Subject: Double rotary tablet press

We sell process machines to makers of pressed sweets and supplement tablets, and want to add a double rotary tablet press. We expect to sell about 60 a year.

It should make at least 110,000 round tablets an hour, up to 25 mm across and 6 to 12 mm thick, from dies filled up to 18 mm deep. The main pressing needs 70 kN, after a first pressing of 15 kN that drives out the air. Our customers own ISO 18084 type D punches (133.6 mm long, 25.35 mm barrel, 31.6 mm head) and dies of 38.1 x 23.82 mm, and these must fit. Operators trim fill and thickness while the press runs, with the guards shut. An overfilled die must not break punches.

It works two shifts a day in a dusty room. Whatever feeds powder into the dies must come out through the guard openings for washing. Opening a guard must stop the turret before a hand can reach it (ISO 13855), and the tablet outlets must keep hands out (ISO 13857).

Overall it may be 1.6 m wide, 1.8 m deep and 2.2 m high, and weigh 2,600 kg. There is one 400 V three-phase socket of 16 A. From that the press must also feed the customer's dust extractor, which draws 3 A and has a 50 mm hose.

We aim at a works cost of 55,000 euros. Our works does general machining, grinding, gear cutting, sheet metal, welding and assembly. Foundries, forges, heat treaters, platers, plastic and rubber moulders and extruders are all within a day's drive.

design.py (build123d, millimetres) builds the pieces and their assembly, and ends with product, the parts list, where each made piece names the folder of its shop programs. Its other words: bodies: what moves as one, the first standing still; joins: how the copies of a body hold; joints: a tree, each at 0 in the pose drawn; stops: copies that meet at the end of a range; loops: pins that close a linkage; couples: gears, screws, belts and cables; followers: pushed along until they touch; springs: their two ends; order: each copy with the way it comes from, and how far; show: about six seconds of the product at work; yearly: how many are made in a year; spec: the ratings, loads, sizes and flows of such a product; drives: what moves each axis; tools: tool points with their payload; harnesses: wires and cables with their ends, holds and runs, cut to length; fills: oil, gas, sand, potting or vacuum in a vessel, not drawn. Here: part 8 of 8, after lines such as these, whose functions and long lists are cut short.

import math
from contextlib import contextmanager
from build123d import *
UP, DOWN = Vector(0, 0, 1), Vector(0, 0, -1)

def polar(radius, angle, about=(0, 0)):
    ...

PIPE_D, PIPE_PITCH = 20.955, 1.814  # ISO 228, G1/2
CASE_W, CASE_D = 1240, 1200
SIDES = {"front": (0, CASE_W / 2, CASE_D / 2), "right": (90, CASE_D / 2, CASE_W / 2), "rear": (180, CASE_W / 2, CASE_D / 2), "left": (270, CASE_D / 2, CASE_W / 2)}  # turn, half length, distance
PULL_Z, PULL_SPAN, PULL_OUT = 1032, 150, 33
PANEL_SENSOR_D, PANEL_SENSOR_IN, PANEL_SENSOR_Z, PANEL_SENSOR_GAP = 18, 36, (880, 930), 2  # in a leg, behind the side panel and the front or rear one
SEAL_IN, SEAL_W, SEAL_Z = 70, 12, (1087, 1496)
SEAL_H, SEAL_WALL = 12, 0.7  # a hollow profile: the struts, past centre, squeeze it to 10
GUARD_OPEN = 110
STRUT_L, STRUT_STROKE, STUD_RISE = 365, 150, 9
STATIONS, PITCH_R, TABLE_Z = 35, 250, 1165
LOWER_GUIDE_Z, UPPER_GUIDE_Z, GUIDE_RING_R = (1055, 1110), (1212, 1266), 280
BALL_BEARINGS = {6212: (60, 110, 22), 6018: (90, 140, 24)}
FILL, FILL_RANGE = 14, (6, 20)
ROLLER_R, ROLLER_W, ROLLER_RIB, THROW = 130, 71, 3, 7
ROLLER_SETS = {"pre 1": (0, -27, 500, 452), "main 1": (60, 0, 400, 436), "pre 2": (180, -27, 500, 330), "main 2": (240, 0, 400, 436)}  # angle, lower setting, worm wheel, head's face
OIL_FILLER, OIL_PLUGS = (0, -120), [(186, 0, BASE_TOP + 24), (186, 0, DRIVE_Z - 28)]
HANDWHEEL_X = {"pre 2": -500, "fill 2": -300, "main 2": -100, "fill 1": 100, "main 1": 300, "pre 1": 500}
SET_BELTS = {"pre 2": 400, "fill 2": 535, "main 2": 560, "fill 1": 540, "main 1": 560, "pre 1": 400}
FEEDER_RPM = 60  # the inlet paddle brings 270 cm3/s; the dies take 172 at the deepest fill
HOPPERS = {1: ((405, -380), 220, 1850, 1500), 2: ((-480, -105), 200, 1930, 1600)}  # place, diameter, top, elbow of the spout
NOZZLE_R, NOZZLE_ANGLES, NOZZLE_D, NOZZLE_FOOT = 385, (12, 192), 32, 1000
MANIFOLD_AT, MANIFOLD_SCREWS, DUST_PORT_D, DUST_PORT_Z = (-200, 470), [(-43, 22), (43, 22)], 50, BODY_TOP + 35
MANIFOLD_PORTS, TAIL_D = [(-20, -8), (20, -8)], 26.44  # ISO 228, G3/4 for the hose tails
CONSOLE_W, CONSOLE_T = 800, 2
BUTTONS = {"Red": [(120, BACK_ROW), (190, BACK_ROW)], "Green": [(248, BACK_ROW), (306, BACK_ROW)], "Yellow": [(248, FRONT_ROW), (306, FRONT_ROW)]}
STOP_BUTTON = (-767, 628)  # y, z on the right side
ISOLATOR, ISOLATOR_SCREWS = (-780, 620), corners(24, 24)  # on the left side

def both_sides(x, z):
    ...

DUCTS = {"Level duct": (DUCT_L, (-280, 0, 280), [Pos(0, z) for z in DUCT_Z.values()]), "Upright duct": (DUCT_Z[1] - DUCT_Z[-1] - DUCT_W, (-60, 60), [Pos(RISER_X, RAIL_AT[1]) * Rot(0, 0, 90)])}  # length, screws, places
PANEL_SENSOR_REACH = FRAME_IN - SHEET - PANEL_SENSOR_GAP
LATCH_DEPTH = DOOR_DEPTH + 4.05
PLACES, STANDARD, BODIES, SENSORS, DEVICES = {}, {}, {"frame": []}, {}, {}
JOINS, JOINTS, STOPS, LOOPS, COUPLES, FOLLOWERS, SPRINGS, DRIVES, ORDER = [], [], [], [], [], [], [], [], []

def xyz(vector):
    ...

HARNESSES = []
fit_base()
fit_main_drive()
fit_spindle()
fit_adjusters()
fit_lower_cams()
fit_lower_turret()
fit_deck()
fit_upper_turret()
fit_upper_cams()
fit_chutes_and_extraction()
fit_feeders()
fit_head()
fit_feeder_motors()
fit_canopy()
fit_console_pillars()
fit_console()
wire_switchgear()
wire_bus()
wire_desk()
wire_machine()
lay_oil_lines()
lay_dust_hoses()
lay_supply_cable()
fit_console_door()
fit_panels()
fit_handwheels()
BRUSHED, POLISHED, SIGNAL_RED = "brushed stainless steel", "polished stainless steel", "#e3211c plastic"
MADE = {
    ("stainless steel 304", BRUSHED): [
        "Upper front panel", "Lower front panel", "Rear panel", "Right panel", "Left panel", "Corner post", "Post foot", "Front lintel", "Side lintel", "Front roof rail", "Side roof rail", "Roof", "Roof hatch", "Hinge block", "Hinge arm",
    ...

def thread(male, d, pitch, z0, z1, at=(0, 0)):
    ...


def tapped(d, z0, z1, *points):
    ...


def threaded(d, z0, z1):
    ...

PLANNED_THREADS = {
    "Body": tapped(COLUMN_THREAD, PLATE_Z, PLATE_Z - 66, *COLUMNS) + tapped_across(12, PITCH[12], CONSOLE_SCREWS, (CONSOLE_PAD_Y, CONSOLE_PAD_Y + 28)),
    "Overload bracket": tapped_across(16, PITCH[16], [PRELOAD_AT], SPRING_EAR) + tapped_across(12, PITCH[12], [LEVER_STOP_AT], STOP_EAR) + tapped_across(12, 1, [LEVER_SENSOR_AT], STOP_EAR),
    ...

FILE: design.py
def bought(name, *parts):
    """A bought unit: (piece, material, finish, grams, threads) of each of its parts."""
    return {piece: {"bought": name, "material": material, "finish": finish, "grams": grams, **({"threads": threads[0]} if threads else {})} for piece, material, finish, grams, *threads in parts}


RACE, BRIGHT, ZINC, RUBBER = ("bearing steel 100Cr6", "ground steel"), ("steel C45", "steel"), ("steel", "zinc steel"), ("rubber", "black rubber")
PANEL_THREAD, PIPE_THREAD = [thread(True, 22, 1, 0, -18)], [thread(True, PIPE_D, PIPE_PITCH, 0, -14)]
BOUGHT = {
    **bought("tapered roller bearing ISO 355, 30218, 90 x 160 x 32.5", ("Cup 30218", *RACE, 825), ("Cone 30218", *RACE, 1675)),
    **bought("tapered roller bearing ISO 355, 30216, 80 x 140 x 28.25", ("Cup 30216", *RACE, 530), ("Cone 30216", *RACE, 1070)),
    **bought("tapered roller bearing ISO 355, 30207, 35 x 72 x 18.25", ("Cup 30207", *RACE, 106), ("Cone 30207", *RACE, 214)),
    **bought("spherical roller bearing BS2-2212-2RS, sealed and greased, 60 x 110 x 34, 159 kN", ("Roller outer ring", *RACE, 930), ("Roller inner ring", *RACE, 370)),
    **bought("needle roller bearing NK 45/30, 45 x 55 x 30, greased, 90 kN static", ("Needle bearing 45", *RACE, 140)),
    **bought("needle roller bearing NK 75/25, 75 x 92 x 25, greased, 104 kN static", ("Needle bearing 75", *RACE, 315)),
    **{f"{part} ring {size}": {"bought": f"BEARING {size}"} for part in ("Inner", "Outer") for size in BALL_BEARINGS},
    **bought("flanged sintered bush 16 x 22 x 16, flange 28 x 3", ("Flanged bush", "sintered bronze", "bronze", 24)),
    **bought("rotary shaft seal 35 x 52 x 7, type A, nbr", ("Shaft seal 35", *RUBBER, 18)),
    **bought("rotary shaft seal 90 x 110 x 12, type A, nbr", ("Shaft seal 90", *RUBBER, 80)),
    **bought("rotary shaft seal 110 x 130 x 12, type A, nbr", ("Shaft seal 110", *RUBBER, 95)),
    **bought("punch wiper seal, type D, 25.4 x 33 x 5", ("Punch wiper", "rubber", "blue rubber", 2)),
    **bought("endless polyurethane band 5 x 4 x 1650, stretched on", ("Drag band", "rubber", "green rubber", 40)),
    **bought("precision lock nut M80 x 2, 105 x 18, radial screws", ("Lock nut M80", *BRIGHT, 483, [thread(False, 80, 2, 0, 18)])),
    **bought("precision lock nut M70 x 2, 92 x 18, radial screws", ("Lock nut M70", *BRIGHT, 375, [thread(False, 70, 2, 0, 18)])),
    **bought("screw plug DIN910 G1/2", ("Drain plug", *ZINC, 75, PIPE_THREAD)),
    **bought("oil sight glass G1/2", ("Sight glass", "brass C360", "brass", 50, PIPE_THREAD)),
    **bought("breather plug G1/2", ("Breather plug", "brass C360", "brass", 60, PIPE_THREAD)),
    **bought("straight cone nipple for grease, thread M6", ("Grease nipple", *ZINC, 3, threaded(6, 0, -5.5))),
    **bought("push-in fitting M6, 4 mm tube, straight", ("Oil fitting", "brass C360", "nickel", 8, threaded(6, 0, -5))),
    **bought("piston oil distributor, four outlets of 0.03 ml for 4 mm tube", ("Oil distributor", "brass C360", "brass", 260)),
    **bought("spring lock washer M10, DIN 7980, square section, 10.2 x 16 x 2.5", ("Lock washer M10", *ZINC, 2)),
    "Cap O-ring": {"bought": "ORING 68x2", "material": "rubber NBR"},
    **bought("hose tail G3/4 x 32", ("Hose tail", "PP", "grey plastic", 25, [thread(True, TAIL_D, PIPE_PITCH, 0, -14)])),
    **bought("machine mount 160, stud M20 x 1.5, 1500 kg", ("Mount cup", *ZINC, 2699, [thread(False, 20, 1.5, 0, -12)]), ("Mount pad", *RUBBER, 570), ("Mount stud", *ZINC, 312, [thread(True, 20, 1.5, -12, 118)])),
    **bought("three-phase brake motor on feet, IEC 112M, 4 kW, 1440 rpm, 400 V, spring-applied brake 32 N m with fast-acting rectifier 400 V", ("Main motor", "aluminium", "grey paint", 27590), ("Main motor shaft", *BRIGHT, 8410, tapped(10, 60, 38))),
    **bought("axial impeller 180, six blades, clamp hub 35", ("Shaft fan", "aluminium", "aluminium", 330)),
    **bought("planetary gear motor 0.55 kW, 60 rpm, 400 V, keyed shaft 20", ("Feeder motor", "aluminium", "#6f7d80 paint", 12600), ("Feeder motor output", *BRIGHT, 430)),
    **bought("safety coupling with split clamp hubs and keyways, bores 20, 60 x 92, slips at 40 N m", ("Feeder coupling", "stainless steel 304", "stainless steel", 900)),
    **bought("V-ring seal V-25A, food grade", ("V-ring", "rubber FKM", "white rubber", 3)),
    **bought("hygienic butterfly valve for powder, clamp sockets for tube 60, lever with detent", ("Spout valve", "stainless steel 316L", POLISHED, 650), ("Spout flap", "stainless steel 316L", POLISHED, 95)),
    **bought("timing belt HTD 1440-8M-30", ("Belt", *RUBBER, 240)),
    **{piece: entry for length in SET_BELTS.values() for piece, entry in bought(f"timing belt HTD {length}-5M-15", (f"Adjuster belt {length}", *RUBBER, length // 25)).items()},
    **bought("flanged timing pulley HTD 40-5M-15, bore 16", ("Large adjuster pulley", "aluminium", "aluminium", 170)),
    **bought("timing pulley without flanges HTD 40-5M-15, bore 16", ("Plain adjuster pulley", "aluminium", "aluminium", 160)),
    **bought("flanged timing pulley HTD 24-5M-15, bore 16", ("Small adjuster pulley", "aluminium", "aluminium", 65)),
    **bought("compression spring ISO 10243 red, 50 x 25, free length 254, 89 N/mm", ("Overload spring", "spring steel", "red paint", 1500)),
    **bought("inductive sensor M12, non-flush, 4 mm, PNP 24 V", ("Sensor", "brass C360", "nickel", 30, [thread(True, 12, 1, 0, -25)])),
    **bought("inductive safety sensor M12, non-flush, 4 mm, two monitored outputs, 24 V", ("Guard sensor", "brass C360", "nickel", 30, [thread(True, 12, 1, 0, -25)])),
    **bought("inductive safety sensor M18 with terminal chamber, 5 mm, two monitored inputs and outputs, 24 V", ("Panel sensor", "brass C360", "nickel", 70, [thread(True, PANEL_SENSOR_D, 1, 0, -PANEL_SENSOR_REACH)])),
    **bought("lubrication pump 2 L tank, 24 V, 15 bar", ("Oiler", "PC", "grey plastic", 2500)),
    **bought("gas spring 6/15, stroke 150, length 365, 200 N, ball sockets", ("Strut tube", "stainless steel 304", BRUSHED, 85), ("Strut rod", "stainless steel 304", "chrome", 50), ("Ball stud", *ZINC, 5, threaded(6, -STUD_RISE, -STUD_RISE - 6))),
    **bought(f"self-adhesive hollow EPDM profile {SEAL_W} x {SEAL_H}, wall {SEAL_WALL}, 3.0 m long", ("Front seal", "rubber EPDM", "white rubber", 140)),
    **bought(f"self-adhesive hollow EPDM profile {SEAL_W} x {SEAL_H}, wall {SEAL_WALL}, 2.9 m long", ("Side seal", "rubber EPDM", "white rubber", 135)),
    **bought("tubular handle 25 x 260, M8", ("Grip tube", "aluminium", "black paint", 70), ("Grip end", "PA6", "black plastic", 40, tapped(8, 0, 14)), ("Grip cap", "PA6", "#f0401e plastic", 12)),
    **bought("bow handle 10 x 150, M5", ("Pull handle", "stainless steel 304", POLISHED, 120, tapped(5, 0, 11, *both_sides(PULL_SPAN / 2, 0)))),
    **bought("seven-lobe knob 40 with through stud M8 x 20", ("Star knob", "PA6-GF30", "black plastic", 17), ("Star knob stud", *ZINC, 14, threaded(8, 0, -20))),
    **bought("knurled thumb screw DIN 464 M8 x 55", ("Knurled screw", "stainless steel 304", POLISHED, 70, threaded(8, 0, -55))),
    **bought("hexagon standoff M3 x 10, male and female", ("Board pillar", "brass C360", "nickel", 2, threaded(3, 0, -6) + tapped(3, 10, 3))),
    "Clinch nut": {"bought": "CLINCH M6", "material": "stainless steel 17-4PH", "finish": "stainless steel"},  # the hardened type, for stainless sheet
    **bought("flush lever latch 30 x 104, quarter turn, keyed", ("Latch case", "zinc", "chrome", 120), ("Latch lever", "zinc", "chrome", 70, tapped(5, -LATCH_DEPTH - 2.8, 9 - LATCH_DEPTH))),
    **bought("latch cam 48, square 8", ("Latch tongue", *ZINC, 25)),
    **bought("push button 22 mm, flush, spring return", ("Button collar", "PA6", "black plastic", 20, PANEL_THREAD), *[(f"{colour} button", "PC", f"{colour.lower()} plastic", 4) for colour in BUTTONS]),
    **bought("selector switch 22 mm, two positions", ("Selector collar", "PA6", "black plastic", 20, PANEL_THREAD), ("Selector knob", "PA6", "black plastic", 8)),
    **bought("key selector switch 22 mm", ("Key switch collar", "zinc", "chrome", 45, PANEL_THREAD), ("Switch key", "brass C360", "nickel", 40)),
    **bought("split key ring 25, wire 1.6", ("Key ring", "spring steel", "nickel", 1.2)),
    **bought("emergency stop 22 mm, head 35, twist release, yellow disc 60", ("Stop collar", "PA6", "yellow plastic", 30, PANEL_THREAD), ("Stop button", "PA6", SIGNAL_RED, 20)),
    **bought("signal lamp 22 mm, white LED, 24 V 0.5 W", ("White lamp", "PC", "white plastic", 18, PANEL_THREAD)),
    **bought("signal lamp 22 mm, red LED, 24 V 0.5 W", ("Red lamp", "PC", SIGNAL_RED, 18, PANEL_THREAD)),
    **bought("contact and lamp block with ring nut M22, 24 V 6 A", ("Contact block", "PA6", "grey plastic", 30, [thread(False, 22, 1, 0, -18)])),
    **bought("panel tachometer 96 x 48, 24 V 3 W", ("Display", "ABS", "black plastic", 180)),
    **bought("panel socket IEC 60309, 16 A, 400 V, with lid", ("Outlet socket", "PA6", SIGNAL_RED, 130)),
    **bought("panel inlet IEC 60309, 16 A, 400 V", ("Mains inlet", "PA6", SIGNAL_RED, 110)),
    **bought("cable connector IEC 60309, 16 A, 400 V", ("Connector nose", "PA6", SIGNAL_RED, 110), ("Connector grip", "PA6", "white plastic", 70)),
    **bought("isolator handle, lockable, plate 64", ("Isolator plate", "PA6", "yellow plastic", 25), ("Isolator handle", "PA6", SIGNAL_RED, 25)),
    **bought("load isolator 3-pole, 400 V 25 A", ("Isolator switch", "PA6", "grey plastic", 150, tapped(4, -CONSOLE_T, -CONSOLE_T - 12, *ISOLATOR_SCREWS))),
    **bought("cabinet filter fan 148, 24 V 6 W, 55 m3/h", ("Filter fan", "ABS", "light grey plastic", 550)),
    **bought("cabinet outlet filter 148", ("Outlet filter", "ABS", "light grey plastic", 170)),
    **bought("frequency inverter 4 kW, 400 V, 140 x 184 x 158", ("Main inverter", "ABS", "dark grey plastic", 2300)),
    **bought("frequency inverter 0.75 kW, 400 V, 105 x 143 x 158", ("Feeder inverter", "ABS", "dark grey plastic", 1300)),
    **bought("top hat rail IEC 60715, 35 x 7.5 x 600", ("Top hat rail", *ZINC, 205)),
    **bought("rail circuit breaker 3-pole, 400 V", ("Breaker", "PA6", "light grey plastic", 340)),
    **bought("rail contactor 18 A, coil 24 V", ("Contactor", "PA6", "grey plastic", 490)),
    **bought("safety relay for rail with five two-channel inputs, 24 V 4 W", ("Safety relay", "PA6", "yellow plastic", 320)),
    **bought("switched power supply for rail, 400 V to 24 V, 5 A 120 W", ("Power supply", "aluminium", "aluminium", 600)),
    **bought("feed-through terminal block, 6 poles with bridges, 4 mm2, 800 V 32 A", ("Terminal strip", "PA6", "grey plastic", 60)),
    **bought("earth terminal block, 6 poles, 6 mm2, with a bonding foot", ("Earth strip", "PA6", "green plastic", 80)),
    **{piece: entry for name, (length, *_) in DUCTS.items()
       for piece, entry in bought(f"slotted wiring duct 40 x 60 x {length} with cover", (name, "PVC", "grey plastic", length // 4), (f"{name} cover", "PVC", "grey plastic", length // 10)).items()},
    **bought("self-adhesive cable tie mount 28 x 28", ("Stuck tie mount", "PA6", "white plastic", 2)),
    **bought("cable tie mount with stud M6", ("Screwed tie mount", "PA6", "black plastic", 3, threaded(6, 0, -9))),
    **bought("open grommet for a hole of 40, bore 32, sheet 3.5", ("Grommet", *RUBBER, 8)),
    **bought("weld-on earthing stud M6 x 12 with collar", ("Earth stud", "stainless steel 304", "stainless steel", 6, threaded(6, 3, 15))),
    **bought("weld-on earthing tab 6.3 x 0.8", ("Earth tab", "stainless steel 304", "stainless steel", 1)),
    **bought("push-on cuff for suction hose 32", ("Hose cuff", "rubber PU", "black rubber", 19)),
    **bought("worm-drive hose clip DIN 3017, 25 to 40, band 9", ("Hose clamp", "stainless steel 304", "stainless steel", 18)),
    **bought("pipe clip 38 on a stud M6 x 100", ("Hose clip", *ZINC, 75, threaded(6, 0, -12))),
}
BOUGHT["Belt"]["flexible"] = BOUGHT["Drag band"]["flexible"] = True


def running(turn):
    """The joints after that turn of the turret: the punch heads drive the rollers, and the paddles carry fresh powder upstream along the feeders' outer walls, then on with the dies."""
    rollers = {f"{row} {name} roller": hand * turn * PITCH_R / ROLLER_R for name in ROLLER_SETS for row, hand in (("lower", -1), ("upper", 1))}
    return {"turret": turn, **{f"feeder {side}": -turn * FEEDER_RPM / 30 for side in HOPPERS}, **rollers}


product = {
    "name": "Double rotary tablet press",
    "yearly": 60,
    "pieces": {
        **{piece: {"folder": piece.lower().replace(" ", "_"), "material": material, "finish": finish, **({"threads": PLANNED_THREADS[piece]} if piece in PLANNED_THREADS else {})}
           for (material, finish), pieces in MADE.items() for piece in pieces},
        **BOUGHT,
        **STANDARD,
    },
    "bodies": BODIES,
    "joins": JOINS,
    "joints": JOINTS,
    "stops": STOPS,
    "loops": LOOPS,
    "couples": COUPLES,
    "followers": FOLLOWERS,
    "springs": SPRINGS,
    "drives": DRIVES,
    "tools": [{"on": "Die table-1", "at": [PITCH_R, 0, TABLE_Z], "payload_kg": 2}],  # the powder in the dies and under the feeders
    # Supply: 400 V three-phase, 16 A, by the grey cable to the inlet, then the isolator Q0 and the terminals X1; earth at X2.
    #   Safety contactors K1 and K2 in series, then breaker Q1 (16 A): inverter U1, 4 x 2.5 screened to the main motor (4 kW, 8.2 A).
    #   Breaker Q2 (6 A), behind the same contactors: inverters U2 and U3, 4 x 1 screened to each feeder motor (0.55 kW, 1.5 A).
    #   Two phases of Q2, looped on from U2's supply terminals, lift the main motor's brake (2 x 0.75, 0.3 A); when the contactors drop, its springs stop the turret within 0.2 s.
    #   Breaker Q3 (6 A): the outlet for the dust extractor (3 A).
    #   Breaker Q4 (2 A): supply G1, 24 V 5 A at X3 and X4 (earthed), for control board, display, lamps, filter fan, oiler (2 x 0.75) and safety relay.
    # On each side the panel's and the guard's safety sensor are in series on two channels (4 x 0.34 each), wired straight to the safety relay K3.
    # Any of these four pairs, or the stop button's, drops K3 and with it both contactors; the control board only reads K3's state.
    # Overload and speed sensors (3 x 0.34 each) and the desk go to the control board, which commands the inverters over RS-485.
    "harnesses": HARNESSES,
    "fills": [{"in": "Gear case-1", "of": "mineral oil", "litres": 7.5}],  # to the sight glass: the worm dips a tooth deep
    "order": ORDER,
    "show": [
        {"move": {**running(180), **{f"{name} handwheel": 180 for name in HANDWHEEL_X}}, "seconds": 2.5, "steady": True},
        {"move": {f"{side} guard": GUARD_OPEN for side in SIDES}, "seconds": 2},
    ],
    "spec": {
        "size": [1380, 1610, 1930],  # over handles, chutes, console and hoppers
        "grams": 2300000,  # with gear oil, without powder
        "volts": 400,
        "watts": 5300,
        "mates": [["Motor seat-1", "IEC 112M base"], ["Motor pulley-1", "keyed hub 28"], ["Worm pulley-1", "keyed hub 30"], ["Right console side-1", "22 hole", [CONSOLE_W / 2, *STOP_BUTTON], [1, 0, 0]],
                  ["Gear case-1", "G1/2 port", xyz(OIL_PLUGS[0]), [1, 0, 0]]],
        "flows": [{"of": "air", "bar": 0.2, "in": xyz((*polar(GUIDE_RING_R + 8, angle), TABLE_Z + 22)), "out": [MANIFOLD_AT[0], CASE_D / 2 + 30, DUST_PORT_Z], "bore": 20} for angle in NOZZLE_ANGLES],  # suction
        "work": [
            {"drive": "turret", "by": "motor", "out": "lower punch 1", "travel": 21, "newtons": 2000, "rated": 990000},  # ejection
            {"drive": "fill 1 handwheel", "by": "hand", "out": "fill 1 depth", "travel": FILL_RANGE[1] - FILL_RANGE[0], "newtons": 200},
        ],
        "loads": [{"on": BODIES[f"{row} {name} roller"][0], "newtons": 80000 if name.startswith("main") else 20000, "way": xyz(way)} for name in ROLLER_SETS for row, way in (("lower", DOWN), ("upper", UP))],
    },
}
